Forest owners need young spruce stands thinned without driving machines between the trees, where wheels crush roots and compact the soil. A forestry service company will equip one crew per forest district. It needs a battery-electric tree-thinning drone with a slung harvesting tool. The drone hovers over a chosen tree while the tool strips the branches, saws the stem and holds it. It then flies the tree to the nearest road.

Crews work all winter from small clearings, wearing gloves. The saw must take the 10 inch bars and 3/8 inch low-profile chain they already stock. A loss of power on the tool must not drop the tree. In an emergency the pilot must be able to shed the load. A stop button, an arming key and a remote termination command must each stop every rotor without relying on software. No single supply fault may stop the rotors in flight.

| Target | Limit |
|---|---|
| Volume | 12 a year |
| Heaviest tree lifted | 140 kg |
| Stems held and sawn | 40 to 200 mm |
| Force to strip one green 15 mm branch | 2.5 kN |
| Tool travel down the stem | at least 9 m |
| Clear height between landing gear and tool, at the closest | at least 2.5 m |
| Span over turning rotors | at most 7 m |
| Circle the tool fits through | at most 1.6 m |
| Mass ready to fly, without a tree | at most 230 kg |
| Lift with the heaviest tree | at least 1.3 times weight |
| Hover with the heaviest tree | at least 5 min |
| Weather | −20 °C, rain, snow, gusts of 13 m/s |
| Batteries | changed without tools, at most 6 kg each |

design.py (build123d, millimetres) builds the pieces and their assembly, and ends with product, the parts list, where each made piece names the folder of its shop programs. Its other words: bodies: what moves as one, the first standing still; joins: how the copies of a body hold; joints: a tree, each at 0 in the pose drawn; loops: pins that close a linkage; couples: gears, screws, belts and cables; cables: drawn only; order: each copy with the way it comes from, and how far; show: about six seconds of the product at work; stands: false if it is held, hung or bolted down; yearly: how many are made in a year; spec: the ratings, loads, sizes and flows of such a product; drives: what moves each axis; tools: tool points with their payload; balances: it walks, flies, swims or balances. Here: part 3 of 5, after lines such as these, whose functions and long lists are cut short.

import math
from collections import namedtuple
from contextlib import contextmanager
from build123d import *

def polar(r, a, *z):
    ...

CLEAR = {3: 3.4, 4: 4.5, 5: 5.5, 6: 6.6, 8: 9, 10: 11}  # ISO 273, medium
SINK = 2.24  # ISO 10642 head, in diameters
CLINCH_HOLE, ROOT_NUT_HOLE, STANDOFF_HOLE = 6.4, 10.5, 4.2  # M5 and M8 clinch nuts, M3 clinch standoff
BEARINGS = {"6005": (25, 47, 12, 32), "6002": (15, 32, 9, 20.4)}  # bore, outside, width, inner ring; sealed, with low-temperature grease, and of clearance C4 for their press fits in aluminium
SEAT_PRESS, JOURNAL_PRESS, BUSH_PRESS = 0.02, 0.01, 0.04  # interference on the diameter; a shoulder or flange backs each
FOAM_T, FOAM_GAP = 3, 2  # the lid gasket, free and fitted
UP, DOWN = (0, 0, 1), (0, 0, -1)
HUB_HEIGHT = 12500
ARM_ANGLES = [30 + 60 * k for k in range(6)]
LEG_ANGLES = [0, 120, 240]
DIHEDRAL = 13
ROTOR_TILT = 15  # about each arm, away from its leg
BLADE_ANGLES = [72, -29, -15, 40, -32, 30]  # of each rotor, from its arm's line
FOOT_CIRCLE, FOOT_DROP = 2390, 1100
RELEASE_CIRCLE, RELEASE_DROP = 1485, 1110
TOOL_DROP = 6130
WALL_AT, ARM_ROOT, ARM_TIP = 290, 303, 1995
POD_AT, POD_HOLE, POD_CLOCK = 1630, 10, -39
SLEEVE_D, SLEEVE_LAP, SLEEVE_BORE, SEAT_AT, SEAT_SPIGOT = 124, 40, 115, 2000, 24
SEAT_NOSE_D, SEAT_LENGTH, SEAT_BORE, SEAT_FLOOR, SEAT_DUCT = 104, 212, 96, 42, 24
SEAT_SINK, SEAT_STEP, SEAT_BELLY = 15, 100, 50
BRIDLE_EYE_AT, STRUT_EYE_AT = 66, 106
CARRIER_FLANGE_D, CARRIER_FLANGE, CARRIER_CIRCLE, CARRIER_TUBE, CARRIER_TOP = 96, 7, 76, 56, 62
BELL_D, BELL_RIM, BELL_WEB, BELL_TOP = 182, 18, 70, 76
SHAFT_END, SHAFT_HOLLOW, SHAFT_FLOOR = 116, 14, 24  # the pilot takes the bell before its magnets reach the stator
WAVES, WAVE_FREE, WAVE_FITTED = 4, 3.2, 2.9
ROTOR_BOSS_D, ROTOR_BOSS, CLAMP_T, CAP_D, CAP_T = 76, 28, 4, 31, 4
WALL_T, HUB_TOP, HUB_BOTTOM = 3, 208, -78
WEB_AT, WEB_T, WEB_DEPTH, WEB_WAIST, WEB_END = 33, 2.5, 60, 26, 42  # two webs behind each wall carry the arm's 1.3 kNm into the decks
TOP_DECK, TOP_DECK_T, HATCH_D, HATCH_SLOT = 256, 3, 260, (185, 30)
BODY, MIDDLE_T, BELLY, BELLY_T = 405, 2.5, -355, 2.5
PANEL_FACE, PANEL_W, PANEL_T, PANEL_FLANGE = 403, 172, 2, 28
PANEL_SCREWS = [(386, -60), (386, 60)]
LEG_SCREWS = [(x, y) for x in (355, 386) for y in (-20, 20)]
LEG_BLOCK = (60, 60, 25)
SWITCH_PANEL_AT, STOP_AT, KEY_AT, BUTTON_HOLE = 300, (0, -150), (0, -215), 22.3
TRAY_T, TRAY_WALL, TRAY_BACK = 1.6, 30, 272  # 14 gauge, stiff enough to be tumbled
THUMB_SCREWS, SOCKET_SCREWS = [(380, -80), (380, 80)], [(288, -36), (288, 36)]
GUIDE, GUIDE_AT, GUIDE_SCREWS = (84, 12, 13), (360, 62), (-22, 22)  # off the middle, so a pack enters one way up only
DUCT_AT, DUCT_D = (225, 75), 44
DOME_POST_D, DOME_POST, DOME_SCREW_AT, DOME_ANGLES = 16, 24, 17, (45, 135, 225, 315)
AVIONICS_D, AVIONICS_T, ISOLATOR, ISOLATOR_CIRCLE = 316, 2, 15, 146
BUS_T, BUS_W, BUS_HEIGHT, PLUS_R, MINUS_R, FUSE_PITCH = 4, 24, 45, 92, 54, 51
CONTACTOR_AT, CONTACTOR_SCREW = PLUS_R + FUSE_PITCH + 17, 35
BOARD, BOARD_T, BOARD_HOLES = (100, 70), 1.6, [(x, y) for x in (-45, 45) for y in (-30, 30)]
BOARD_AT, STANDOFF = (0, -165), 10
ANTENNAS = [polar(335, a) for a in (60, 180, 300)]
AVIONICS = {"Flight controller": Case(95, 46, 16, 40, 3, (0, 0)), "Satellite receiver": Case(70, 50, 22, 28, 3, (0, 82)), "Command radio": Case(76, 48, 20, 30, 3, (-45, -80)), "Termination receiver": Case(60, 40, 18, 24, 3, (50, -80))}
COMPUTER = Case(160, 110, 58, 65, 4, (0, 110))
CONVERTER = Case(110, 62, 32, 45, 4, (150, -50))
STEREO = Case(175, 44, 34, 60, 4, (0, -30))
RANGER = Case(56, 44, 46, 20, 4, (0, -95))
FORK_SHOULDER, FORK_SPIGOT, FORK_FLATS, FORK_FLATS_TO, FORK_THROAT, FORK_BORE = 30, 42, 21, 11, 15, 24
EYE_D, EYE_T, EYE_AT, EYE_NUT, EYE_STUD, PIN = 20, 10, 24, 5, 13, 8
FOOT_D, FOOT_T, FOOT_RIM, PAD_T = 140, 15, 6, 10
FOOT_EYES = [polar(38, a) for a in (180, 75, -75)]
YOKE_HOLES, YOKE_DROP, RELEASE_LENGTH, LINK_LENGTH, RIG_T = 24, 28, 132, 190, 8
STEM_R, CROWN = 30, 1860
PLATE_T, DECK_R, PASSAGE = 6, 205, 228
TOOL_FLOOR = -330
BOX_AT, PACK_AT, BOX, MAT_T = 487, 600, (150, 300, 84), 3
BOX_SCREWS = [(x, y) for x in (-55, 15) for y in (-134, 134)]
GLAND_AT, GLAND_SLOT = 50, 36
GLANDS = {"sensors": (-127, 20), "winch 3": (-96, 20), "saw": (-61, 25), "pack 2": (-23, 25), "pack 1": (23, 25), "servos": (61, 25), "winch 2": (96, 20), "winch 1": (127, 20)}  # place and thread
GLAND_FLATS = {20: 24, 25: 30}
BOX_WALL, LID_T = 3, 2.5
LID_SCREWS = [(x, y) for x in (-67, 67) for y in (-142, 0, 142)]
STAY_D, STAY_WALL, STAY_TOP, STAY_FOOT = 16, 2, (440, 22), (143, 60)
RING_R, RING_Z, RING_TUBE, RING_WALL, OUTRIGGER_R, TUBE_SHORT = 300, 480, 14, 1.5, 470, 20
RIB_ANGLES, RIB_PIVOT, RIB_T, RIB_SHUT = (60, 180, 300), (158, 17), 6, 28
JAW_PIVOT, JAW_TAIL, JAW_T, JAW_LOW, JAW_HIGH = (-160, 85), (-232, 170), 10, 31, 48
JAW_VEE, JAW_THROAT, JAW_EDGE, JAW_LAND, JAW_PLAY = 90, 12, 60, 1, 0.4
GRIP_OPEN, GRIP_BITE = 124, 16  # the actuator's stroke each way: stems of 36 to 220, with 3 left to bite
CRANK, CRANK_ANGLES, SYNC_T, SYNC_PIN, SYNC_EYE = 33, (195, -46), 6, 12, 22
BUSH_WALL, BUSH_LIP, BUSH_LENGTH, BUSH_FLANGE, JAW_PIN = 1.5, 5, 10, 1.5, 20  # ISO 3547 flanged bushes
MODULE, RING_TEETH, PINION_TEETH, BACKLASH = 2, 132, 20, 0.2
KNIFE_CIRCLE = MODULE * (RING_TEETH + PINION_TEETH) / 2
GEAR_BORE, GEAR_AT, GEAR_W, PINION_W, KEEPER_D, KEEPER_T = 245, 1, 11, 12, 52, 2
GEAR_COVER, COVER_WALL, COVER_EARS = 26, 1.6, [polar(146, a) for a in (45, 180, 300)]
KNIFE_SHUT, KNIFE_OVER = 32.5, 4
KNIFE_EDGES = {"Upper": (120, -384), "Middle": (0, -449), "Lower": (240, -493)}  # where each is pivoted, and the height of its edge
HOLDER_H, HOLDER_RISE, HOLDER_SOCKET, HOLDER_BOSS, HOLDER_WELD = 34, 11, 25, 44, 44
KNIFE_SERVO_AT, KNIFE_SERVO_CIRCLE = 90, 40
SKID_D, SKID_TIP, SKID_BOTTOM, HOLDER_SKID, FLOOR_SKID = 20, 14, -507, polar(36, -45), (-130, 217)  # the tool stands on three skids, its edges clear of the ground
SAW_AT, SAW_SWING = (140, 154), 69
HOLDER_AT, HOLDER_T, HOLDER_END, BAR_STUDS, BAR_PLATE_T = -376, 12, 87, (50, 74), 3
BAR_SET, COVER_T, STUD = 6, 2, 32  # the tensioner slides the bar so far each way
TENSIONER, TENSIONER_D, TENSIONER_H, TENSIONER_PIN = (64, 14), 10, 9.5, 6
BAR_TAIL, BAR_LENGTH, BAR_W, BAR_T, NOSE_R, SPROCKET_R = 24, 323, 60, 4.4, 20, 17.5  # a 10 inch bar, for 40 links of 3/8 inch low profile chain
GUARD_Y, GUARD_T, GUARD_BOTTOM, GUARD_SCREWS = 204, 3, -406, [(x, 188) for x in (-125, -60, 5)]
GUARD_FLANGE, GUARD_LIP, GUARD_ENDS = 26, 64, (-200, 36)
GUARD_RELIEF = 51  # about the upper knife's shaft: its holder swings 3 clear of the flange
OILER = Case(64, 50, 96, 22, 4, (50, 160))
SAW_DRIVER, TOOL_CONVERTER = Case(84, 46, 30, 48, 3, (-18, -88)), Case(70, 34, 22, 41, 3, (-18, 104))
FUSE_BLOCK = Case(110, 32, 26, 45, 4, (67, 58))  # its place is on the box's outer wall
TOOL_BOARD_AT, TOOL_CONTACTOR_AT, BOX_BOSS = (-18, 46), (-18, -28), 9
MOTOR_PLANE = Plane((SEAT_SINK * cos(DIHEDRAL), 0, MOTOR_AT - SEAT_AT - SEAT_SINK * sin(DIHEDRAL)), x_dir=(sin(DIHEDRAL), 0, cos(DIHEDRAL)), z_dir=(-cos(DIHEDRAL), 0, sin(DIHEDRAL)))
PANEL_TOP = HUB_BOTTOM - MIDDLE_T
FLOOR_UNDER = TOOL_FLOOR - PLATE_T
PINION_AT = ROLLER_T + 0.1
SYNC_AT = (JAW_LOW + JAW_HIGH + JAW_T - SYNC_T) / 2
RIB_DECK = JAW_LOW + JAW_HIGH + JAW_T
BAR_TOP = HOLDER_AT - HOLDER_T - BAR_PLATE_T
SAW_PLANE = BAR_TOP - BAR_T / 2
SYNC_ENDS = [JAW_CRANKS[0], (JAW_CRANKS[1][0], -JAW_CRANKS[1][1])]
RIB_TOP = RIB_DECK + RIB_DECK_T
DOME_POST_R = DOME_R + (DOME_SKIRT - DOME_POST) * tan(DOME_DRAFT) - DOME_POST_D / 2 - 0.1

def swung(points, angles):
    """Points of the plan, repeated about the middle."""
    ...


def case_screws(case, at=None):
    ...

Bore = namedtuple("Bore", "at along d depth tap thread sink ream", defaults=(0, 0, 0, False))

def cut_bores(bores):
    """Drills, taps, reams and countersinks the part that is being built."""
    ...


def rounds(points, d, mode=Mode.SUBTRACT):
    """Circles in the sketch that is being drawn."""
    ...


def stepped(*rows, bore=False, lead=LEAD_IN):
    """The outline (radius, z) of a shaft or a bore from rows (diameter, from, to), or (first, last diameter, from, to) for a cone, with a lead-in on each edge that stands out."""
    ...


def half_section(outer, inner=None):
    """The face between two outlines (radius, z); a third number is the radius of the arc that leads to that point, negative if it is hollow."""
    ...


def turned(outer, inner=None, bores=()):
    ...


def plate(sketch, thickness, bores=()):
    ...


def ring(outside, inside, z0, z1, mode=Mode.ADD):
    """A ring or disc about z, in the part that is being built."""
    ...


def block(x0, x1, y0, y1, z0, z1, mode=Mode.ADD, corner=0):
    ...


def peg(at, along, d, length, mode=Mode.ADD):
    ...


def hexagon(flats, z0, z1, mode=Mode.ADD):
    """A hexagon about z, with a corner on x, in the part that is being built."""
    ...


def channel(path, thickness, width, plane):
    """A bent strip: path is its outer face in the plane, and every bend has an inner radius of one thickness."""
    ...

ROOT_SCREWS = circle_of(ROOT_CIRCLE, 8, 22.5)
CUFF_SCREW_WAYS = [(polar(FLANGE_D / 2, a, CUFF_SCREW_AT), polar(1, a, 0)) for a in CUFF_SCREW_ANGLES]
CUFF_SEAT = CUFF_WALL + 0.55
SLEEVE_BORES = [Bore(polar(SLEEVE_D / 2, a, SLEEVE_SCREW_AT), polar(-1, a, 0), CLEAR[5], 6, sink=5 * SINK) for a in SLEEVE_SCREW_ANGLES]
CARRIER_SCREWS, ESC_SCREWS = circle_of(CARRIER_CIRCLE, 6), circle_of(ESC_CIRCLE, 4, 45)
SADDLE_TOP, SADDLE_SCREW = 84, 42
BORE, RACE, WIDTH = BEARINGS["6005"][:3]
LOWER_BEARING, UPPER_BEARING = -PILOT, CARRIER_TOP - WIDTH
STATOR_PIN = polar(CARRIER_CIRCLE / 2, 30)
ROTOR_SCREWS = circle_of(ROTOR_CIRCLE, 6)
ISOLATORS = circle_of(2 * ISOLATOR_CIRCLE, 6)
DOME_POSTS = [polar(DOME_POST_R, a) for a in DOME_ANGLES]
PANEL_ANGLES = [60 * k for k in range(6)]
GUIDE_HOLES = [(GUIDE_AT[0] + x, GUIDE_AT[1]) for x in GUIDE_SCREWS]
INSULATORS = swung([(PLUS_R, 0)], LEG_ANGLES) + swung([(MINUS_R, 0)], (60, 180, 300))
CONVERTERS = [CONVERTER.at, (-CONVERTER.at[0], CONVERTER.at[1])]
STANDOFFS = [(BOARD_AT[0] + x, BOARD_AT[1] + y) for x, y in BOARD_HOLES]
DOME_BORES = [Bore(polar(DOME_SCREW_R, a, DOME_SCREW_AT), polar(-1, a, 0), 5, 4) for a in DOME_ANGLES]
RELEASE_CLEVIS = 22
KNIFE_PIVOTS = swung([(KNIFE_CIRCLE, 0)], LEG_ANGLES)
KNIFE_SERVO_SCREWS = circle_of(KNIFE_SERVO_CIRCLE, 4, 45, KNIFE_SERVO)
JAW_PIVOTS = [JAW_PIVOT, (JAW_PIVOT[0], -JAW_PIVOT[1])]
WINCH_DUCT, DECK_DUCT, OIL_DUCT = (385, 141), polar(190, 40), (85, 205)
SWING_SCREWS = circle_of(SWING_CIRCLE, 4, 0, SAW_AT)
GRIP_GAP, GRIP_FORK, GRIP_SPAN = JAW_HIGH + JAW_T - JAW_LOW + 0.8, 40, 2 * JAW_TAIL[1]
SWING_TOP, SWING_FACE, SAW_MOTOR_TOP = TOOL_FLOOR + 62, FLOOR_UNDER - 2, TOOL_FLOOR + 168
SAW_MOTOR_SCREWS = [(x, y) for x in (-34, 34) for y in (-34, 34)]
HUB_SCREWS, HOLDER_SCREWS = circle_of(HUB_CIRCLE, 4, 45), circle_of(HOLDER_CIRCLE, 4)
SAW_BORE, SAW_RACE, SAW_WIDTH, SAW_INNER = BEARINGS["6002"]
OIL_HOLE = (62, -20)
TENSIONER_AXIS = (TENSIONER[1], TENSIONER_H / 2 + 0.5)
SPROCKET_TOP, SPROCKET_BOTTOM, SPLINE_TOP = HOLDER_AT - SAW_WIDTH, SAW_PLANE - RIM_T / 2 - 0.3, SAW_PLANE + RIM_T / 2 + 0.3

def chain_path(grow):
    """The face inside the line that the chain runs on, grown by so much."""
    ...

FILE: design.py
def make_saw_bar():
    with BuildPart() as part:
        extrude(chain_path(-0.1), BAR_T / 2, both=True)
        extrude(chain_path(1) - chain_path(-4), 0.8, both=True, mode=Mode.SUBTRACT)
        block(-40, BAR_TAIL, -40, 40, -5, 5, Mode.SUBTRACT)
        with BuildSketch(), Locations((sum(BAR_STUDS) / 2, 0)):
            SlotCenterToCenter(BAR_STUDS[1] - BAR_STUDS[0] + 2 * BAR_SET, 8.2)
        extrude(amount=BAR_T, both=True, mode=Mode.SUBTRACT)
        cut_bores([Bore((*OIL_HOLE, 5), DOWN, 5, 5), Bore((*TENSIONER, 5), DOWN, TENSIONER_PIN + 0.2, 10)])
    return part.part


def make_saw_chain():
    """Drive links, straps and left and right cutters."""
    path = chain_path(4).faces()[0].outer_wire()
    count = 2 * round(path.length / 76)
    with BuildPart() as part:
        extrude(chain_path(4) - chain_path(0.1), 2.6, both=True)
        extrude(chain_path(2) - chain_path(-3), 0.65, both=True)
        for k in range(count):
            at, way = path.position_at(k / count), path.tangent_at(k / count)
            with Locations(Plane(at + Vector(0, 0, 1.7 if k % 2 else -1.7), x_dir=way, z_dir=UP)):
                Box(11, 6, 3.6)
    return part.part


GUARD_SECTION = [(GUARD_Y - GUARD_LIP, GUARD_BOTTOM), (GUARD_Y, GUARD_BOTTOM), (GUARD_Y, FLOOR_UNDER), (GUARD_Y - GUARD_FLANGE, FLOOR_UNDER)]


def make_saw_guard():
    """A sheath for the parked bar. It ends short of the bar's nuts, so the chain is changed with the guard on."""
    with BuildPart() as part:
        channel(GUARD_SECTION, GUARD_T, GUARD_ENDS[1] - GUARD_ENDS[0], Plane.YZ.offset(sum(GUARD_ENDS) / 2))
        peg(polar(KNIFE_CIRCLE, KNIFE_EDGES["Upper"][0], FLOOR_UNDER), DOWN, 2 * GUARD_RELIEF, GUARD_T, Mode.SUBTRACT)
        cut_bores([Bore((*p, FLOOR_UNDER), DOWN, CLINCH_HOLE, GUARD_T) for p in GUARD_SCREWS])
    return part.part


# ================================================================ control box and packs: the origin is the middle of the underside
BOX_H, LID_BOSS, LID_COLLAR = BOX[2] - LID_T - FOAM_GAP, 13, 7.5
TOOL_BOARD_SCREWS = [(TOOL_BOARD_AT[0] + x, TOOL_BOARD_AT[1] + y) for x, y in BOARD_HOLES]
TOOL_CONTACTOR_SCREWS = [(TOOL_CONTACTOR_AT[0] + x, TOOL_CONTACTOR_AT[1]) for x in (-CONTACTOR_SCREW, CONTACTOR_SCREW)]
LID_BUTTON, LID_ANTENNA = (-20, 85), (55, -105)


def make_control_box():
    bosses = TOOL_BOARD_SCREWS + case_screws(SAW_DRIVER) + case_screws(TOOL_CONVERTER)
    with BuildPart() as part:
        block(-BOX[0] / 2, BOX[0] / 2, -BOX[1] / 2, BOX[1] / 2, 0, BOX_H, corner=8)
        block(BOX_WALL - BOX[0] / 2, BOX[0] / 2 - BOX_WALL, BOX_WALL - BOX[1] / 2, BOX[1] / 2 - BOX_WALL, BOX_WALL, BOX_H, Mode.SUBTRACT, 5)
        for p in LID_SCREWS:
            peg((*p, 0), UP, LID_BOSS, BOX_H)
            peg((*p, BOX_H), UP, LID_COLLAR, FOAM_GAP)  # the lid stops on it
        for p in bosses:
            peg((*p, 0), UP, 7, BOX_WALL + BOX_BOSS)
        cut_bores([Bore((*p, BOX_H + FOAM_GAP), DOWN, 3.4, 14) for p in LID_SCREWS] + [Bore((*p, BOX_WALL + BOX_BOSS), DOWN, 2.3, 9.5) for p in bosses])
        cut_bores([Bore((*p, 0), UP, d, BOX_WALL) for points, d in ((BOX_SCREWS, CLEAR[6]), (TOOL_CONTACTOR_SCREWS, CLEAR[5])) for p in points])
        cut_bores([Bore((GLAND_AT, y, 0), UP, m + 0.4, BOX_WALL) for y, m in GLANDS.values()])
        cut_bores([Bore((BOX[0] / 2, *p), (-1, 0, 0), CLEAR[4], BOX_WALL) for p in case_screws(FUSE_BLOCK)])
    return part.part


def make_lid_gasket():
    with BuildSketch() as sketch:
        RectangleRounded(*BOX[:2], 8)
        RectangleRounded(BOX[0] - 4 * BOX_WALL, BOX[1] - 4 * BOX_WALL, 5, mode=Mode.SUBTRACT)
        rounds(LID_SCREWS, LID_BOSS + 1, Mode.ADD)
        rounds(LID_SCREWS, LID_COLLAR + 0.4)
    return plate(sketch.sketch, FOAM_T)


def make_control_lid():
    with BuildSketch() as sketch:
        RectangleRounded(*BOX[:2], 8)
        rounds(LID_SCREWS, CLEAR[4])
        rounds([LID_BUTTON], BUTTON_HOLE)
        rounds([LID_ANTENNA], 8.4)
    return plate(sketch.sketch, LID_T)


def make_shock_mat():
    with BuildSketch() as sketch:
        RectangleRounded(*BOX[:2], 8)
        with Locations((3, 0)):
            RectangleRounded(130, 240, 12, mode=Mode.SUBTRACT)
        with Locations((GLAND_AT, 0)):
            SlotCenterToCenter(GLANDS["winch 1"][0] - GLANDS["sensors"][0], GLAND_SLOT - 6, rotation=90, mode=Mode.SUBTRACT)
        rounds(BOX_SCREWS, 7)
    return plate(sketch.sketch, MAT_T)


TOOL_PACK_BORES = [Bore((*p, 0), UP, 6, 14) for p in BOX_SCREWS]


def make_tool_pack():
    with BuildPart() as part:
        block(-BOX[0] / 2, BOX[0] / 2, -BOX[1] / 2, BOX[1] / 2, 0, BOX[2], corner=10)
        fillet(part.faces().sort_by(Axis.Z)[-1].edges(), 6)
        for y in range(-100, 101, 40):
            block(-55, 55, y - 8, y + 8, BOX[2] - 3, BOX[2], Mode.SUBTRACT, 4)
        peg((GLAND_AT, 0, 0), DOWN, 24, 22)  # plug
        peg((BOX[0] / 2, 0, BOX[2] / 2), (1, 0, 0), 20, 4)  # switch
        cut_bores(TOOL_PACK_BORES)
    return part.part


# ================================================================ bought units
def case_bores(case):
    return [Bore((x, 0, 0), UP, case.m, 3 * case.m) for x in (-case.screw, case.screw)]


def bought_case(case, fins=False, lenses=(), cap=0):
    """A sealed case that is screwed on from behind, with its socket toward +y."""
    with BuildPart() as part:
        block(-case.l / 2, case.l / 2, -case.w / 2, case.w / 2, 0, case.h, corner=5)
        block(-case.l / 4, case.l / 4, case.w / 2 - 4, case.w / 2, case.h / 2 - 4, case.h / 2 + 3, Mode.SUBTRACT)
        for x in range(12 - case.l // 2, case.l // 2 - 10, 10) if fins else ():
            block(x, x + 5, -case.w / 2, case.w / 2, 0.72 * case.h, case.h, Mode.SUBTRACT)
        for x, d in lenses:
            peg((x, 0, case.h), UP, d, 8)
            peg((x, 0, case.h + 5), UP, d - 4, 3, Mode.SUBTRACT)
        if cap:
            block(-cap / 2, cap / 2, -cap / 2, cap / 2, case.h, case.h + cap / 2, corner=6)
        cut_bores(case_bores(case))
    return part.part


def lugged_case(case):
    with BuildPart() as part:
        block(-case.l / 2, case.l / 2, -case.w / 2, case.w / 2, 0, case.h, corner=3)
        block(-case.screw - 4, case.screw + 4, -6, 6, 0, 1.6)
        for y in range(6 - case.w // 2, case.w // 2 - 5, 7):
            block(-case.l / 2, case.l / 2, y, y + 3.5, 0.7 * case.h, case.h, Mode.SUBTRACT)
        cut_bores([Bore((x, 0, 1.6), DOWN, 3.2, 1.6) for x in (-case.screw, case.screw)])
    return part.part


CONTACTOR_TOP = BUS_HEIGHT + BUS_T
CONTACTOR_BORES = [Bore((0, y, 0), UP, 5, 8) for y in (-CONTACTOR_SCREW, CONTACTOR_SCREW)] + [Bore((x, 0, CONTACTOR_TOP), DOWN, 6, 14) for x in (-17, 17)]


def make_contactor():
    with BuildPart() as part:
        ring(54, 0, 0, CONTACTOR_TOP - 5)
        block(-9, 9, -42, 42, 0, 10, corner=7)
        for x in (-17, 17):
            peg((x, 0, CONTACTOR_TOP - 5), UP, 14, 5)
        block(-1, 1, -22, 22, CONTACTOR_TOP - 5, CONTACTOR_TOP + 6)
        cut_bores(CONTACTOR_BORES)
    return part.part


def make_fuse():
    with BuildPart() as part:
        block(-8, FUSE_PITCH + 8, -8, 8, 0, 2, corner=3)
        block(14, FUSE_PITCH - 14, -9.5, 9.5, -3, 8, corner=2)
        cut_bores([Bore((x, 0, 2), DOWN, CLEAR[6], 2) for x in (0, FUSE_PITCH)])
    return part.part


LUG_REACH, LUG_HEIGHT = 14, 20


def make_cable_lug():
    with BuildPart() as part:
        block(-7, LUG_REACH + 7, -7, 7, 0, 2, corner=3)
        peg((LUG_REACH, 0, 0), UP, 12, LUG_HEIGHT)
        cut_bores([Bore((0, 0, 2), DOWN, CLEAR[6], 2)])
    return part.part


TAP_HEIGHT = 48


def make_fused_tap():
    with BuildPart() as part:
        block(-7, LUG_REACH + 8, -8, 8, 0, 2, corner=3)
        peg((LUG_REACH + 0.5, 0, 0), UP, 14, TAP_HEIGHT)
        cut_bores([Bore((0, 0, 2), DOWN, CLEAR[6], 2)])
    return part.part


PACK_FUSE_AT, PACK_FUSE_HEIGHT = 18, 46


def make_pack_fuse():
    with BuildPart() as part:
        block(-7, PACK_FUSE_AT + 8, -8, 8, 0, 2, corner=3)
        peg((PACK_FUSE_AT, 0, 0), UP, 22, PACK_FUSE_HEIGHT)
        cut_bores([Bore((0, 0, 2), DOWN, CLEAR[6], 2)])
    return part.part


def make_terminal_fuse():
    with BuildPart() as part:
        block(-7, 12, -7, 7, 0, 2, corner=3)
        block(9, 33, -8, 8, 0, 12, corner=2)
        cut_bores([Bore((0, 0, 2), DOWN, CLEAR[6], 2)])
    return part.part


INSULATOR_BORES = [Bore((0, 0, 0), UP, 6, 14), Bore((0, 0, BUS_HEIGHT), DOWN, 6, 14)]
ISOLATOR_BORES = [Bore((0, 0, ISOLATOR), DOWN, 4, 8)]


def make_insulator():
    return turned([(9, 0), (11, 12), (11, BUS_HEIGHT - 12), (9, BUS_HEIGHT)], None, INSULATOR_BORES)


def make_isolator():
    return turned([(2, -10), (2, 0), (7.5, 0), (7.5, 2), (6.5, ISOLATOR / 2), (7.5, ISOLATOR - 2), (7.5, ISOLATOR)], None, ISOLATOR_BORES)


def make_grommet(hole, sheet):
    return turned(stepped((hole + 1.6, -2.5, 0), (hole, 0, sheet), (hole + 8, sheet, sheet + 2.5), lead=0), stepped((hole - 6, -2.5, sheet + 2.5), bore=True, lead=1))


def make_stub_antenna():
    return turned([(4, -10), (4, 0), (8, 0), (8, 10), (6, 70), (2, 74)])

def make_tool_radio():
    return turned([(4, -10), (4, 0), (18, 0), (18, 8), (13, 13)])


def make_stop_button():
    return turned([(9, -36), (9, -12), (11, -12), (11, 0), (15, 0), (15, 6), (9, 6), (9, 14), (20, 14), (20, 20), (12, 27)])


def make_key_switch():
    with BuildPart() as part:
        revolve(half_section([(9, -36), (9, -12), (11, -12), (11, 0), (15, 0), (14, 8)]), Axis.Z)
        block(-11, 11, -1.5, 1.5, 8, 26)
    return part.part


def make_thumb_screw():
    """DIN 464 M6x16."""
    return turned(stepped((6, -16, 0), (12, 0, 10), (24, 10, 15)))


# ================================================================ standard parts
def make_screw(kind, m, length):
    shank = [(0.4 * m, -length), (m / 2, 0.1 * m - length)]
    socket = {3: 2.5, 4: 3, 5: 4, 6: 5, 8: 6}.get(m, 2.4)
    if kind == "Cap":
        d = {3: 5.5, 4: 7, 5: 8.5, 6: 10, 8: 13}[m]
        outline, top = shank + [(m / 2, 0), (d / 2, 0), (d / 2, 0.9 * m), (0.45 * d, m)], m
    elif kind == "Button":
        d, top, socket = {3: 5.7, 4: 7.6, 5: 9.5, 6: 10.5, 8: 14}[m], 0.55 * m, 0.8 * socket
        outline = shank + [(m / 2, 0), (d / 2, 0), (d / 2, 0.15 * top), (0.45 * d, 0.45 * top), (0.33 * d, 0.85 * top), (0.26 * d, top)]
    elif kind == "Countersunk":
        outline, top, socket = shank + [(m / 2, (1 - SINK) * m / 2), (SINK * m / 2, 0)], 0, 0.8 * socket
    else:
        d, top, socket = 1.9 * m, 0.83 * m, 0.6 * m
        outline = [(0.1 * m, -length), (m / 2, 0.8 * m - length), (m / 2, 0), (d / 2, 0), (d / 2, 0.55 * top), (0.33 * d, top)]
    with BuildPart() as part:
        revolve(half_section(outline), Axis.Z)
        with BuildSketch(Plane.XY.offset(top)):
            RegularPolygon(socket / 2, 6, major_radius=False)
        extrude(amount=-0.4 * m, mode=Mode.SUBTRACT)
    return part.part


def make_nut(m, flats, height, collar=0):
    with BuildPart() as part:
        with BuildSketch():
            RegularPolygon(flats / 2, 6, major_radius=False)
        extrude(amount=height)
        if collar:
            ring(0.92 * flats, 0, height, height + collar)
        ring(m, 0, 0, height + collar, Mode.SUBTRACT)
    return part.part


def make_washer(outside, inside, thickness):
    return turned([(outside / 2, 0), (outside / 2, thickness)], [(inside / 2, 0), (inside / 2, thickness)])


def make_e_clip():
    with BuildPart() as part:
        ring(16.3, 8, 0, 1)
        block(0, 10, -3.9, 3.9, 0, 1, Mode.SUBTRACT)
    return part.part


def make_clinch_nut(m, hole, shank, d, height):
    return turned(stepped((hole, -shank, 0), (d, 0, height), lead=0), [(m / 2, -shank), (m / 2, height)])


def make_gland(m):
    flats = GLAND_FLATS[m]
    with BuildPart() as part:
        revolve(half_section(stepped((m, -9, 0), (m, 0, 22), (flats - 2, m - 2, 22, 27), lead=0)), Axis.Z)
        hexagon(flats, 0, 5)
        hexagon(flats, 8, 22)
        ring(m - 7, 0, -9, 27, Mode.SUBTRACT)
    return part.part


def make_stud(m, length):
    return turned([(m / 2 - 0.6, -length), (m / 2, 0.6 - length), (m / 2, 0)])


def make_dowel(d, length):
    return turned(stepped((d, 0, length)))


def make_bush(bore, wall=BUSH_WALL, lip=BUSH_LIP, length=BUSH_LENGTH, flange=BUSH_FLANGE):
    return turned(stepped((bore + 2 * wall + BUSH_PRESS, -length, 0), (bore + 2 * lip, 0, flange), lead=0.3), stepped((bore + 0.1, -length, flange), bore=True))


def make_inner_ring(number):
    bore, _, width, inner = BEARINGS[number]
    return turned([(inner / 2, 0), (inner / 2, width)], stepped((bore, 0, width), bore=True))


def make_outer_ring(number):
    _, race, width, inner = BEARINGS[number]
    return turned(stepped((race, 0, width)), [(inner / 2 + 3, 0), (inner / 2 + 3, 0.3), (inner / 2 + 0.05, 0.3), (inner / 2 + 0.05, width - 0.3), (inner / 2 + 3, width - 0.3), (inner / 2 + 3, width)])


# ================================================================ the tree; heights are the tool's
TOOL_HEIGHT = HUB_HEIGHT - TOOL_DROP
STUMP, KERF = 150, 10  # where the saw cuts
SHOOTS = [((0, 0, 600), (-150, 0, 690), (-300, 0, 900), 14, 14), ((-150, 0, 690), (-300, 0, 900), (-560, 0, 1050), 14, 20), ((-280, 0, 880), (-360, 0, 890), (-465, 0, 830), 50, 26), ((0, 0, 640), (110, 0, 900), (305, 0, 1070), 16, 18),
          ((0, 0, 660), (140, 0, 1000), (150, 0, 1280), 30, 22), ((140, 0, 1230), (160, 0, 1400), (175, 0, 1660), 70, 30), ((0, 0, 1240), (0, 0, 1480), (15, 0, 1700), 105, 60), ((0, 0, 610), (20, 0, 760), (30, 0, 900), 95, 40)]


def make_stem():
    with BuildPart() as part:
        revolve(half_section([(STEM_R, -TOOL_HEIGHT), (STEM_R, 100), (24, 500), (10, CROWN - 200), (14, CROWN)]), Axis.Z)
        for a, b, c, thick, thin in SHOOTS:
            for p, q, d0, d1 in ((a, b, 12, thick), (b, c, thick, thin + 0.5)):
                way = Vector(q) - Vector(p)
                add(Solid.make_cone(d0 / 2, d1 / 2, way.length + 6, Plane(Vector(p) + Vector(0, 1.5, 0), z_dir=way)))
    return part.part


# ================================================================ where every copy goes, in the order of assembly
# Screws in tapped metal take medium thread locker, which also seals those in the control box's floor.
PLACES, BODIES, JOINS, JOINTS, DRIVES, CABLES, STEPS = {}, {"aircraft": []}, [], [], [], [], [[]]
HERE, OUT, IN = Location(), (1, 0, 0), (-1, 0, 0)


def facing(at, z, x=None):
    return Plane(at, x_dir=x, z_dir=z).location


class Site:
    """A frame on one of the bodies, in which copies are put."""

    def __init__(self, frame, body):
        self.frame, self.body = frame, body

    def at(self, place=HERE, body=None):
        return Site(self.frame * place, body or self.body)

    def point(self, *p):
        return Vector(tuple((self.frame * Pos(*p)).position))

    def way(self, v):
        return self.point(*v) - self.point(0, 0, 0)

    def put(self, piece, place=HERE, body=None):
        PLACES.setdefault(piece, []).append(self.frame * place)
        name = f"{piece}-{len(PLACES[piece])}"
        BODIES.setdefault(body or self.body, []).append(name)
        return name

    def step(self, names, come=UP, travel=40):
        """come is the side that they come from, or a list of moves from their place outward."""
        how = {"path": [self.way(move) for move in come]} if isinstance(come, list) else {"from": self.way(come), "travel": travel}
        STEPS[-1].append({"put": names, **how})
        return names

    def fit(self, piece, place=HERE, come=UP, travel=40, body=None):
        return self.step([self.put(piece, place, body)], come, travel)[0]

    def fasten(self, piece, points, z, head=UP, path=None):
        """Screws, nuts or washers that bear at height z and come from the side of their heads."""
        length = piece.rpartition("x")[2]
        return self.step([self.put(piece, facing((*p, z), head)) for p in points], path or head, float(length) + 2 if length[0].isdigit() else 14)

    def bearing(self, number, place, inner, outer, come, travel):
        return self.step([self.put(f"Bearing {number} inner", place, inner), self.put(f"Bearing {number} outer", place, outer)], come, travel)

    def hinge(self, name, moves, at=(0, 0, 0), axis=UP, **more):
        JOINTS.append({"name": name, "type": "hinge", "on": self.body, "moves": moves, "at": self.point(*at), "axis": self.way(axis), **more})

    def via(self, x, y, z, heading=None):
        return [self.body, self.point(x, y, z)] + ([self.way(Vector(heading).normalized())] if heading else [])

    @contextmanager
    def group(self, name, come=UP, travel=60):
        """What is put inside is built aside first, and then brought in as one."""
        STEPS.append([])
        yield
        steps = STEPS.pop()
        STEPS[-1].append({"group": name, "steps": steps})
        self.step(["@" + name], come, travel)


def join(kind, first, *others):
    JOINS.extend([first, other, kind] for other in others)


def drive(joint, by, rated, peak, speed, brake=False):
    DRIVES.append({"joint": joint, "by": by, "rated": rated, "peak": peak, "speed": speed, "brake": brake})


def cable(d, colour, *through):
    CABLES.append({"d": d, "finish": colour, "through": list(through)})


def turn(angle):
    return Rot(0, 0, angle)


AIR = Site(Pos(0, 0, HUB_HEIGHT), "aircraft")
TOOL = Site(Pos(0, 0, TOOL_HEIGHT), "tool")
HANDS = [1, -1] * 3
SECTORS = [AIR.at(turn(a)) for a in ARM_ANGLES]
ARMS = [sector.at(Rot(0, 90 - DIHEDRAL, 0)) for sector in SECTORS]  # z runs out along the arm, and x down
SEATS = [arm.at(Pos(0, 0, SEAT_AT) * turn(-hand * ROTOR_TILT)) for arm, hand in zip(ARMS, HANDS)]
MOTORS = [seat.at(MOTOR_PLANE.location) for seat in SEATS]
LEGS = [AIR.at(turn(a)) for a in LEG_ANGLES]
PODS = {2: ("Heading antenna", 180), 3: ("Arm camera", POD_CLOCK)}
BELLY_UNDER, TOP_DECK_TOP = BELLY - BELLY_T, HUB_TOP + TOP_DECK_T
AVIONICS_AT = TOP_DECK_TOP + ISOLATOR
WASHER_FITTED = 1.7  # a sealing washer of 2, squeezed
STRUT_LENGTHS = {}


def build_hub():
    middle = AIR.fit("Middle deck", Pos(0, 0, PANEL_TOP))
    walls = []
    for k, arm in enumerate(ARMS):
        with arm.group(f"wall {k + 1}", travel=40):
            walls.append(arm.fit("Hub wall", Pos(0, 0, WALL_AT - WALL_T)))
            join("press", walls[k], *arm.fasten("Clinch nut M8", ROOT_SCREWS, WALL_AT - WALL_T, DOWN))
    webs = [[sector.fit("Hub web", facing((0, y + WEB_T / 2, 0), (0, -1, 0), OUT), [(-80, 0, 0), (0, 0, 320)]) for y in (-WEB_AT, WEB_AT)] for sector in SECTORS]
    top = AIR.fit("Top deck", Pos(0, 0, HUB_TOP))
    for k, wall in enumerate(walls):
        join("weld", wall, middle, top, walls[k - 1])  # TIG
        for web in webs[k]:
            join("weld", web, wall, middle, top)
    AIR.step([sector.put("Pack guide", Pos(*GUIDE_AT, PANEL_TOP)) for sector in SECTORS], DOWN)
    AIR.fasten("Tapping screw 4.2x13", swung(GUIDE_HOLES, ARM_ANGLES), HUB_BOTTOM)


def build_arm(k):
    arm, seat = ARMS[k], SEATS[k]
    pod, clock = PODS.get(k, (None, 0))
    with arm.group(f"arm {k + 1}"):
        flange = arm.fit("Root flange", Pos(0, 0, WALL_AT))
        shell = arm.fit("Arm", Pos(0, 0, ARM_ROOT) * turn(clock), travel=60)
        join("glue", shell, flange, seat.fit("Tip sleeve", travel=60))  # epoxy, in a jig that sets the rotor's tilt
    arm.fasten("Cap screw M8x25", ROOT_SCREWS, ARM_ROOT)
    arm.fit("Cuff", Pos(0, 0, WALL_AT), travel=1750)
    for at, out in CUFF_SCREW_WAYS:
        arm.at(Pos(0, 0, WALL_AT) * facing(at, out)).fasten("Button screw M4x8", [(0, 0)], CUFF_SEAT)
    if pod:
        side = arm.at(Pos(0, 0, POD_AT) * turn(clock))
        join("glue", shell, side.fit("Saddle", come=OUT))
        foot = side.at(facing((SADDLE_TOP, 0, 0), OUT, UP))
        foot.fit(pod)
        foot.fasten("Tapping screw 4.2x13", [(x, 0) for x in (-SADDLE_SCREW, SADDLE_SCREW)], 4)
    with seat.group(f"seat {k + 1}", travel=200):
        seat.fit("Motor seat")
        seat.fit("Motor controller", Pos(0, 0, SEAT_FLOOR), DOWN, 70)
        seat.fasten("Cap screw M4x14", ESC_SCREWS, SEAT_FLOOR - 6, DOWN)
    for bore in SLEEVE_BORES:
        seat.at(facing(bore.at, -Vector(bore.along))).fasten("Countersunk screw M5x12", [(0, 0)], 0)


def build_motor(k):
    motor, rotor = MOTORS[k], f"rotor {k + 1}"
    spun = motor.at(turn(BLADE_ANGLES[k]), rotor)
    with motor.group(f"motor {k + 1}"):
        carrier = motor.fit("Stator carrier")
        join("press", carrier, motor.fit("Dowel 5x24", Pos(*STATOR_PIN, 0.5)))
        stator = motor.fit("Stator", travel=60)
        motor.fit("Wave washer", Pos(0, 0, UPPER_BEARING - (WAVE_FITTED + WAVE_FREE) / 2), travel=30)
        upper = motor.bearing("6005", Pos(0, 0, UPPER_BEARING), rotor, None, UP, 30)
        shaft = spun.fit("Rotor shaft", travel=80)
        spun.fit("Bearing spacer", Pos(0, 0, LOWER_BEARING + WIDTH), DOWN, 70)
        lower = motor.bearing("6005", Pos(0, 0, LOWER_BEARING), rotor, None, DOWN, 30)
        spun.fit("Shaft cap", Pos(0, 0, LOWER_BEARING - CAP_T), DOWN)
        spun.fasten("Cap screw M8x16", [(0, 0)], LOWER_BEARING - CAP_T, DOWN)  # carries the thrust, and no torque
    STEPS[-1].append({"put": [motor.put("Cap screw M6x16", Pos(*p, CARRIER_FLANGE)) for p in CARRIER_SCREWS], "from": motor.way(UP), "travel": 75})
    join("glue", carrier, stator)
    join("press", carrier, lower[1])
    join("press", shaft, upper[0], lower[0])
    with spun.group(f"bell {k + 1}", travel=110):  # cured and balanced on the bench
        bell, magnets = spun.fit("Bell"), spun.fit("Magnet ring", come=DOWN, travel=50)
        join("glue", bell, magnets)
    spun.fit("Rotor CW" if HANDS[k] > 0 else "Rotor CCW", Pos(0, 0, BELL_TOP), travel=50)
    spun.fit("Clamp plate", Pos(0, 0, BELL_TOP + ROTOR_BOSS))
    spun.fasten("Cap screw M6x45", ROTOR_SCREWS, BELL_TOP + ROTOR_BOSS + CLAMP_T)
    join("press", shaft, spun.fit("Shaft plug", Pos(0, 0, SHAFT_END), travel=12))
    motor.hinge(rotor, rotor, (0, 0, CARRIER_TOP / 2), (0, 0, -HANDS[k]))
    drive(rotor, [stator, magnets], 38, 70, 2400 * 6)


BUS_TOP = HUB_BOTTOM + CONTACTOR_TOP
CONVERTER_TAPS = [(0, 300), (240, 180)]  # the insulators at which each converter takes its plus and its minus


def build_power():
    for sector in SECTORS:
        sector.fit("Contactor", Pos(CONTACTOR_AT, 0, HUB_BOTTOM), [(0, 0, 70), (-CONTACTOR_AT, 0, 0), (0, 0, 260)])
    AIR.fasten("Button screw M5x8", swung([(CONTACTOR_AT, y) for y in (-CONTACTOR_SCREW, CONTACTOR_SCREW)], ARM_ANGLES), PANEL_TOP, DOWN)
    AIR.step([AIR.put("Hub grommet", Pos(*p, PANEL_TOP)) for p in swung([DUCT_AT], ARM_ANGLES) + [(0, 0)]], UP, 12)
    AIR.step([AIR.put("Insulator", Pos(*p, HUB_BOTTOM)) for p in INSULATORS], UP, 300)
    AIR.fasten("Button screw M6x12", INSULATORS, PANEL_TOP, DOWN)
    for bar, radius, stack in (("Plus busbar", PLUS_R, (("Fuse", 0), ("Pack fuse", 90))), ("Minus busbar", MINUS_R, (("Cable lug", 180), ("Cable lug", 0)))):
        with AIR.group(bar.lower(), travel=280):
            AIR.fit(bar, Pos(0, 0, BUS_TOP - BUS_T))
            for n, (piece, angle) in enumerate(stack):
                AIR.step([sector.put(piece, Pos(radius, 0, BUS_TOP + 2 * n) * turn(angle)) for sector in SECTORS])
            AIR.fasten("Button screw M6x16", swung([(radius, 0)], ARM_ANGLES), BUS_TOP + 4)
            AIR.fasten("Lock nut M6", swung([(radius, 0)], ARM_ANGLES), BUS_TOP - BUS_T, DOWN)
    AIR.step([AIR.put(piece, turn(a) * Pos(r, 0, BUS_TOP)) for angles in CONVERTER_TAPS for piece, r, a in zip(("Fused tap", "Cable lug"), (PLUS_R, MINUS_R), angles)], UP, 280)
    AIR.fasten("Button screw M6x16", [polar(r, a) for angles in CONVERTER_TAPS for r, a in zip((PLUS_R, MINUS_R), angles)], BUS_TOP + 2)
    AIR.fasten("Button screw M6x16", [polar(PLUS_R, 120), polar(MINUS_R, 60)], BUS_TOP)
    # Once the leads are on, both bars and all terminals on them are brushed with 1 mm of insulating rubber.
    for sector in SECTORS:
        sector.fit("Cable lug", Pos(CONTACTOR_AT + 17, 0, BUS_TOP), [(0, 0, 70), (-CONTACTOR_AT, 0, 0), (0, 0, 260)])
    AIR.fasten("Button screw M6x12", swung([(CONTACTOR_AT - 17, 0), (CONTACTOR_AT + 17, 0)], ARM_ANGLES), BUS_TOP + 2)


def fit_switch(site, piece, thickness):
    site.fit(piece, travel=45)
    site.step([site.put("Switch nut", facing((0, 0, -thickness), DOWN))], DOWN, 40)


def fit_case(site, piece, case, thickness, screw):
    """A case that stands on z = 0 of the site and is screwed on through the sheet."""
    site.fit(piece)
    site.fasten(screw, case_screws(case, (0, 0)), -thickness, DOWN)


def build_belly():
    for angle in PANEL_ANGLES:
        side = AIR.at(turn(angle))
        with side.group(f"panel at {angle}", OUT):
            panel = side.fit("Switch panel" if angle == SWITCH_PANEL_AT else "Side panel")
            join("press", panel, *side.fasten("Clinch nut M5", PANEL_SCREWS + LEG_SCREWS[2:] * (angle in LEG_ANGLES), BELLY + PANEL_T), *side.fasten("Clinch nut M5", PANEL_SCREWS, PANEL_TOP - PANEL_T, DOWN))
            for piece, p in (("Stop button", STOP_AT), ("Key switch", KEY_AT)) if angle == SWITCH_PANEL_AT else ():
                fit_switch(side.at(facing((PANEL_FACE, *p), OUT, UP)), piece, PANEL_T)
    AIR.fasten("Button screw M5x8", swung(PANEL_SCREWS, PANEL_ANGLES), HUB_BOTTOM)
    with AIR.group("belly", DOWN, 120):
        deck = AIR.fit("Belly deck", Pos(0, 0, BELLY_UNDER))
        join("press", deck, *AIR.step([AIR.put("Standoff M3", Pos(*p, BELLY_UNDER)) for p in STANDOFFS], DOWN, 16))
        join("press", deck, *AIR.fasten("Clinch nut M5", swung(LEG_SCREWS[:2], LEG_ANGLES), BELLY))
        AIR.fit("Safety board", Pos(*BOARD_AT, BELLY_UNDER + STANDOFF))
        AIR.fasten("Cap screw M3x8", STANDOFFS, BELLY_UNDER + STANDOFF + BOARD_T)
        for piece, case in (("Stereo camera", STEREO), ("Rangefinder", RANGER)):
            fit_case(AIR.at(facing((*case.at, BELLY_UNDER), DOWN, OUT)), piece, case, BELLY_T, "Button screw M4x12")
        for piece, case, at in [("Vision computer", COMPUTER, COMPUTER.at)] + [("Converter", CONVERTER, at) for at in CONVERTERS]:
            fit_case(AIR.at(Pos(*at, BELLY)), piece, case, BELLY_T, "Button screw M4x12")
        AIR.fasten("Stub antenna", ANTENNAS, BELLY_UNDER, DOWN)
        AIR.fasten("Thin nut M8", ANTENNAS, BELLY)
        AIR.step([sector.put("Pack tray", Pos(0, 0, BELLY)) for sector in SECTORS])
        AIR.step([sector.put("Pack socket", Pos(0, 0, BELLY + TRAY_T)) for sector in SECTORS])
        AIR.fasten("Button screw M5x12", swung(SOCKET_SCREWS, ARM_ANGLES), BELLY_UNDER, DOWN)
    AIR.fasten("Button screw M5x8", swung(PANEL_SCREWS, PANEL_ANGLES), BELLY_UNDER, DOWN)
    AIR.step([leg.put("Leg block", Pos(0, 0, BELLY_UNDER)) for leg in LEGS], DOWN)
    AIR.fasten("Cap screw M5x35", swung(LEG_SCREWS, LEG_ANGLES), BELLY_UNDER - LEG_BLOCK[2], DOWN)
    for sector in SECTORS:
        sector.fit("Flight pack", Pos(0, 0, BELLY + TRAY_T), OUT, 140)
    AIR.fasten("Thumb screw", swung(THUMB_SCREWS, ARM_ANGLES), BELLY_UNDER, DOWN)


def build_avionics():
    AIR.fasten("Isolator", ISOLATORS, TOP_DECK_TOP)
    for x, y in ISOLATORS:
        AIR.fasten("Lock nut M4", [(x, y)], HUB_TOP, DOWN, [(0, 0, -12), (-x / 2, -y / 2, 0), (0, 0, 80)])  # through the hatch
    join("glue", "Top deck-1", AIR.fit("Dome seal", Pos(0, 0, TOP_DECK_TOP)))
    AIR.step([AIR.put("Dome post", turn(a) * Pos(DOME_POST_R, 0, TOP_DECK_TOP)) for a in DOME_ANGLES])
    AIR.fasten("Button screw M5x10", DOME_POSTS, HUB_TOP, DOWN)
    with AIR.group("avionics"):
        AIR.fit("Avionics tray", Pos(0, 0, AVIONICS_AT))
        for piece, case in AVIONICS.items():
            fit_case(AIR.at(Pos(*case.at, AVIONICS_AT + AVIONICS_T)), piece, case, AVIONICS_T, "Cap screw M3x8")
    AIR.fasten("Button screw M4x8", ISOLATORS, AVIONICS_AT + AVIONICS_T)
    AIR.fit("Dome", Pos(0, 0, TOP_DECK_TOP), travel=90)
    for bore in DOME_BORES:
        side = AIR.at(Pos(0, 0, TOP_DECK_TOP) * facing(bore.at, -Vector(bore.along)))
        side.fit("Sealing washer")
        side.fasten("Button screw M4x16", [(0, 0)], WASHER_FITTED)


WORLD = Site(HERE, "aircraft")


def fit_eye(place):
    eye = WORLD.at(place)
    with eye.group(f"eye {len(PLACES.get('Strut eye', [])) + 1}", travel=16):
        eye.fit("Strut eye")
        eye.fit("Thin nut M10", come=DOWN, travel=20)


def build_leg(k):
    """Two struts from the neighbouring arm tips and one from the body meet at a foot."""
    # Each eye is a rod end: it is turned on its thread until its pin enters, and then locked by its nut
    leg = LEGS[k]
    foot = leg.at(Pos(FOOT_CIRCLE, 0, -FOOT_DROP - EYE_AT))
    roots = [("Body strut", leg.point(BODY, 0, BELLY_UNDER - LEG_BLOCK[2] / 2), leg.way(OUT))] + [("Tip strut", SEATS[n].point(SEAT_BELLY, 0, STRUT_EYE_AT), SEATS[n].way(OUT)) for n in (2 * k, 2 * k - 1)]
    pins, foot_eyes = [], []
    for n, ((piece, root, axis), spot) in enumerate(zip(roots, FOOT_EYES)):
        upper, lower = root + axis * EYE_AT, foot.point(*spot, EYE_AT)
        along = (lower - upper).normalized()
        STRUT_LENGTHS[piece] = round((lower - upper).length - 2 * FORK_SHOULDER, 2)
        upper_pin, lower_pin = axis.cross(along).normalized(), Vector(UP).cross(along).normalized()
        fit_eye(facing(root, axis, upper_pin.cross(axis)))
        foot_eyes.append(facing(foot.point(*spot, 0), UP, lower_pin.cross(Vector(UP))))
        with WORLD.group(f"strut {3 * k + n + 1}", along):
            strut = WORLD.fit(piece, facing(upper + along * FORK_SHOULDER, along))
            for at, way, pin in ((upper, along, upper_pin), (lower, -along, lower_pin)):
                join("glue", strut, WORLD.fit("Strut fork", facing(at, way, pin.cross(way)), -way, 50))
        pins += [(upper, upper_pin * (1 if upper_pin.dot(leg.way(OUT)) < 0.5 else -1)), (lower, lower_pin * (1 if lower_pin.dot(leg.way(OUT)) > -0.1 else -1))]
    with foot.group(f"foot {k + 1}", DOWN):
        join("glue", foot.fit("Foot"), foot.fit("Foot pad", Pos(0, 0, -FOOT_T - PAD_T), DOWN))
        for eye in foot_eyes:
            fit_eye(eye)
    for at, head in pins:
        pin = WORLD.at(facing(at, head))
        pin.fasten("Button screw M8x35", [(0, 0)], FORK_FLATS / 2)
        pin.fasten("Lock nut M8", [(0, 0)], -FORK_FLATS / 2, DOWN)


LINE_LEAN = math.degrees(math.atan2(RELEASE_CIRCLE - OUTRIGGER_R, TOOL_DROP - RING_Z - RELEASE_DROP))
RELEASES = [leg.at(Pos(RELEASE_CIRCLE, 0, -RELEASE_DROP) * Rot(0, LINE_LEAN, 0), f"release {k + 1}") for k, leg in enumerate(LEGS)]
LINK_AT = -YOKE_DROP - RELEASE_LENGTH


def bridle_eyes(k):
    """For each half of a bridle: its hole in the yoke, and the frame of its eye bolt, whose y lies toward the pull."""
    for n, side in ((2 * k, 1), (2 * k - 1, -1)):
        hole = (0, side * YOKE_HOLES, 0)
        foot, out = SEATS[n].point(SEAT_BELLY, 0, BRIDLE_EYE_AT), SEATS[n].way(OUT)
        yield hole, WORLD.at(facing(foot, out, (RELEASES[k].point(*hole) - foot).cross(out)))


def build_release(k):
    hung = RELEASES[k]
    for _, eye in bridle_eyes(k):
        eye.fit("Eye bolt", travel=20)
    with hung.group(hung.body, DOWN):
        hung.fit("Line release", Pos(0, 0, -YOKE_DROP))
        yoke = hung.fit("Yoke", facing((-RIG_T / 2, 0, 0), OUT, (0, 1, 0)))
        link = hung.fit("Line link", facing((-RIG_T / 2, 0, LINK_AT - LINK_LENGTH / 2), OUT, DOWN), DOWN)
        for piece, y, z in ((yoke, -YOKE_HOLES, 0), (yoke, YOKE_HOLES, 0), (link, 0, LINK_AT - LINK_LENGTH)):
            join("glue", piece, hung.fit("Eyelet", facing((-RIG_T / 2, y, z), OUT), OUT, 15))
        side = hung.at(facing((0, 0, 0), OUT, UP))
        side.fasten("Button screw M8x35", [(-YOKE_DROP, 0), (LINK_AT, 0)], RELEASE_CLEVIS / 2)
        side.fasten("Lock nut M8", [(-YOKE_DROP, 0), (LINK_AT, 0)], -RELEASE_CLEVIS / 2, DOWN)
    JOINTS.append({"name": f"swing {k + 1}", "type": "ball", "on": "aircraft", "moves": hung.body, "at": hung.point(0, 0, 0), "axis": hung.way(UP), "range": [-20, 20], "slack": True})


PLATFORMS = [TOOL.at(turn(a)) for a in LEG_ANGLES]


def build_tool_frame():
    deck = TOOL.fit("Main deck", Pos(0, 0, -PLATE_T))
    body = TOOL.fit("Stem tube", come=DOWN, travel=70)
    floor = TOOL.fit("Tool floor", Pos(0, 0, FLOOR_UNDER), DOWN)
    join("weld", body, deck, floor)  # TIG
    for platform in PLATFORMS:
        for side in (1, -1):
            foot = Vector(STAY_FOOT[0], side * STAY_FOOT[1], TOOL_FLOOR)
            along = (Vector(STAY_TOP[0], side * STAY_TOP[1], -PLATE_T) - foot).normalized()
            join("weld", platform.fit("Stay", facing(foot, along, along * along.Z - Vector(UP)), (0, side, 0), 200), deck, floor)
    join("press", deck, *[platform.fit("Bush 25", facing((KNIFE_CIRCLE, 0, -PLATE_T), DOWN), [(0, 0, -24), (100, 200, 0)]) for platform in PLATFORMS])
    join("press", floor, *TOOL.step([TOOL.put("Bush 30", facing((*p, FLOOR_UNDER), DOWN)) for p in KNIFE_PIVOTS], DOWN))
    TOOL.step([platform.put("Winch grommet", Pos(*WINCH_DUCT, -PLATE_T)) for platform in PLATFORMS], UP, 14)
    TOOL.step([TOOL.put("Deck grommet", Pos(*p)) for p in ((*DECK_DUCT, -PLATE_T), (*OIL_DUCT, FLOOR_UNDER))], UP, 14)


def fit_pinion(site, piece):
    pinion = site.fit(piece, Pos(0, 0, PINION_AT))
    site.fit("Gear keeper", Pos(0, 0, PINION_AT + PINION_W))
    site.fasten("Button screw M5x12", [(0, 0)], PINION_AT + PINION_W + KEEPER_T)
    return pinion


COUPLES = []


def build_knives():
    servo = TOOL.at(turn(KNIFE_SERVO_AT) * Pos(KNIFE_CIRCLE, 0, 0))
    output = servo.at(turn(KNIFE_SHUT), "knife drive")
    by = servo.step([servo.put("Knife servo", Pos(0, 0, -PLATE_T)), output.put("Knife output", Pos(0, 0, -PLATE_T))], [(0, 0, -24), (120, 0, 0)])
    TOOL.fasten("Countersunk screw M5x16", KNIFE_SERVO_SCREWS, 0)
    wheel = TOOL.at(turn((180 - KNIFE_SHUT * PINION_TEETH) / RING_TEETH), "ring gear")
    TOOL.step([TOOL.put("Gear roller", Pos(*p, 0)) for p in KNIFE_PIVOTS])
    TOOL.fit("Gear liner", travel=60)
    gear = wheel.fit("Ring gear", Pos(0, 0, GEAR_AT), travel=60)
    servo.hinge("knives", "knife drive", range=[-KNIFE_SHUT, KNIFE_OVER])
    TOOL.hinge("ring gear", "ring gear", (0, 0, GEAR_AT))
    drive("knives", by, 30, 45, 90)
    COUPLES.append({"follows": "ring gear", "drive": "knives", "ratio": -PINION_TEETH / RING_TEETH, "between": [gear, fit_pinion(output, "Pinion")]})
    for k, (level, (angle, edge)) in enumerate(KNIFE_EDGES.items()):
        name, platform = f"knife {k + 1}", TOOL.at(turn(angle))
        pivot = platform.at(Pos(KNIFE_CIRCLE, 0, 0) * turn(KNIFE_SHUT), name)
        blade = pivot.at(Pos(0, 0, edge + HOLDER_RISE))
        with pivot.group(name, DOWN, 380):
            holder = blade.fit("Knife holder")
            join("weld", holder, pivot.fit("Knife", Pos(-KNIFE_CIRCLE, 0, edge), IN))  # MAG, fillets of 5 all round
            join("press", holder, pivot.fit(f"{level} knife shaft"))
            pivot.fit(f"{level} torsion bar", travel=520)
            blade.fasten("Large washer M5", [(0, 0)], 0, DOWN)
            blade.fasten("Button screw M5x12", [(0, 0)], -1.2, DOWN)
            if level != "Upper":
                blade.fit("Middle skid" if level == "Middle" else "Short skid", Pos(*HOLDER_SKID, 0), DOWN)
                blade.fasten("Cap screw M8x45", [HOLDER_SKID], HOLDER_H)
        COUPLES.append({"follows": name, "drive": "ring gear", "ratio": -RING_TEETH / PINION_TEETH, "between": [fit_pinion(pivot, "Knife pinion"), gear]})
        platform.hinge(name, name, (KNIFE_CIRCLE, 0, TOOL_FLOOR))
    TOOL.fit("Gear cover", travel=60)
    TOOL.fasten("Button screw M4x8", COVER_EARS, 3)


SAW = TOOL.at(Pos(*SAW_AT, 0) * turn(180))


def build_saw():
    arm, spun, aside = SAW.at(body="saw arm"), SAW.at(body="saw sprocket"), [(0, 0, 12), (-60, -100, 0)]
    under, cover, studs = HOLDER_AT - HOLDER_T, BAR_TOP - BAR_T - BAR_PLATE_T - COVER_T, [(x, 0) for x in BAR_STUDS]
    TOOL.fit("Chain oiler", Pos(*OILER.at, TOOL_FLOOR), (0, 1, 0), 80)
    TOOL.fasten("Button screw M4x16", case_screws(OILER), FLOOR_UNDER, DOWN)
    with SAW.group("saw drive", aside):
        swing = SAW.step([SAW.put("Swing servo"), arm.put("Swing output")])
        motor = SAW.step([SAW.put("Saw motor"), spun.put("Saw rotor")])
        SAW.fasten("Cap screw M5x12", SAW_MOTOR_SCREWS, SWING_TOP + 6)
    TOOL.fasten("Button screw M5x16", SWING_SCREWS, FLOOR_UNDER, DOWN)
    shaft = spun.fit("Saw shaft", come=DOWN, travel=120)
    arm.fit("Swing hub", come=DOWN, travel=70)
    arm.step([arm.put("Cap screw M4x14", facing((*p, SWING_FACE - 6), DOWN)) for p in HUB_SCREWS], DOWN, 50)
    with arm.group("bar holder", DOWN):
        holder = arm.fit("Bar holder", Pos(0, 0, under))
        inner, outer = arm.bearing("6002", Pos(0, 0, HOLDER_AT - SAW_WIDTH), spun.body, None, UP, 20)
        join("press", holder, outer)
        arm.fit("Oil fitting", Pos(*OIL_HOLE, HOLDER_AT), travel=10)
        arm.fasten("Stud M8x32", studs, HOLDER_AT - STUD, DOWN)
        arm.fit("Tension nut", Pos(*TENSIONER, under), DOWN, 14)
        arm.at(facing((HOLDER_END, TENSIONER_AXIS[0], under + TENSIONER_AXIS[1]), OUT)).fasten("Cap screw M5x40", [(0, 0)], 0)
    join("press", shaft, inner)
    arm.fasten("Countersunk screw M5x20", HOLDER_SCREWS, under, DOWN)
    spun.fit("Sprocket hub", come=DOWN)
    spun.fit("Sprocket", Pos(0, 0, SAW_PLANE), DOWN)
    spun.fasten("Rim washer", [(0, 0)], SPROCKET_BOTTOM, DOWN)
    spun.fasten("Button screw M6x12", [(0, 0)], SPROCKET_BOTTOM - 2, DOWN)
    arm.fit("Bar plate", Pos(0, 0, BAR_TOP), DOWN, 22)
    arm.fit("Saw bar", Pos(0, 0, SAW_PLANE), DOWN, 20)
    STEPS[-1].append({"put": [arm.put("Saw chain", Pos(0, 0, SAW_PLANE))], "in_place": "wound"})
    arm.fit("Bar plate", Pos(0, 0, cover + COVER_T), DOWN, 20)
    arm.fit("Sprocket cover", Pos(0, 0, cover), DOWN, 20)
    arm.fasten("Nut M8", studs, cover, DOWN)
    with TOOL.group("saw guard", (0, 1, 0), 100):
        join("press", TOOL.fit("Saw guard"), *TOOL.fasten("Clinch nut M5", GUARD_SCREWS, FLOOR_UNDER - GUARD_T, DOWN))
    TOOL.fasten("Cap screw M5x12", GUARD_SCREWS, TOOL_FLOOR)
    TOOL.fit("Long skid", Pos(*FLOOR_SKID, FLOOR_UNDER), DOWN)
    TOOL.fasten("Cap screw M8x16", [FLOOR_SKID], TOOL_FLOOR)
    SAW.hinge("saw feed", arm.body, (0, 0, TOOL_FLOOR), range=[0, SAW_SWING], after=AT_THE_STUMP)
    SAW.hinge("saw chain", spun.body, (0, 0, SWING_TOP))
    drive("saw feed", swing, 40, 80, 90, True)
    drive("saw chain", motor, 2.9, 6, 9900 * 6)


LOOPS = []
GRIP_AT = (JAW_LOW + JAW_HIGH + JAW_T) / 2
GRIP = TOOL.at(Pos(JAW_TAIL[0], -JAW_TAIL[1], GRIP_AT), "grip case")

def build_grip():
    left, right, link, rod = TOOL.at(body="left jaw"), TOOL.at(body="right jaw"), TOOL.at(body="cross link"), GRIP.at(body="grip rod")
    TOOL.fit("Jaw post", Pos(*JAW_PIVOTS[0], 0))
    TOOL.fit("Jaw sleeve", Pos(*JAW_PIVOTS[1], 0))
    with TOOL.group("jaws", travel=70):
        jaws = []
        for jaw, place in ((left, Pos(0, 0, JAW_LOW)), (right, Pos(0, 0, JAW_HIGH + JAW_T) * Rot(180, 0, 0))):
            with jaw.group(jaw.body):
                jaws.append(jaw.fit("Jaw", place))
                join("press", jaws[-1], jaw.at(place).fit("Bush 20", facing((*JAW_PIVOT, 0), DOWN), DOWN))
        link.fit("Cross link", facing((*SYNC_ENDS[0], SYNC_AT), UP, Vector(SYNC_ENDS[1]) - Vector(SYNC_ENDS[0])), IN, 80)
        join("press", jaws[0], left.fit("Link pin", Pos(*SYNC_ENDS[0], JAW_LOW + JAW_T)))
        join("press", jaws[1], right.fit("Link pin", facing((*SYNC_ENDS[1], JAW_HIGH), DOWN), DOWN))
    TOOL.fit("Jaw sleeve", Pos(*JAW_PIVOTS[0], JAW_LOW + JAW_T + JAW_PLAY))
    TOOL.fit("Jaw post", facing((*JAW_PIVOTS[1], RIB_DECK), DOWN), travel=90)
    GRIP.fit("Tail spacer", Pos(0, 0, JAW_LOW - GRIP_AT), IN)
    rod.fit("Tail spacer", Pos(0, GRIP_SPAN, JAW_LOW + JAW_T - GRIP_AT), IN)
    by = GRIP.step([GRIP.put("Grip actuator"), rod.put("Grip rod")], IN, 60)
    for end, y in ((GRIP, 0), (rod, GRIP_SPAN)):
        join("snap", end.fit("Clevis pin", Pos(0, y, GRIP_FORK / 2), travel=50), end.fit("E-clip", Pos(0, y, -GRIP_FORK / 2 - 1.1), IN, 20))
    TOOL.hinge("left jaw", left.body, (*JAW_PIVOTS[0], JAW_LOW + JAW_T / 2))
    TOOL.hinge("right jaw", right.body, (*JAW_PIVOTS[1], JAW_HIGH + JAW_T / 2))
    left.hinge("cross link", link.body, (*SYNC_ENDS[0], SYNC_AT + SYNC_T / 2))
    right.hinge("grip mount", GRIP.body, (JAW_TAIL[0], -JAW_TAIL[1], GRIP_AT))
    JOINTS.append({"name": "grip", "type": "slide", "on": GRIP.body, "moves": rod.body, "at": GRIP.point(0, 180, 0), "axis": [0, 1, 0], "range": [-GRIP_OPEN, GRIP_BITE], "after": WITHOUT_TREE})
    LOOPS.append({"between": [rod.body, left.body], "at": TOOL.point(*JAW_TAIL, GRIP_AT), "axis": UP})
    LOOPS.append({"between": [link.body, right.body], "at": TOOL.point(*SYNC_ENDS[1], SYNC_AT + SYNC_T / 2), "axis": UP})
    drive("grip", by, 4000, 6000, 25, True)


RIBS = [TOOL.at(turn(a) * facing((RIB_PIVOT[0], 0, RIB_TOP + RIB_PIVOT[1]), (0, -1, 0), OUT)) for a in RIB_ANGLES]
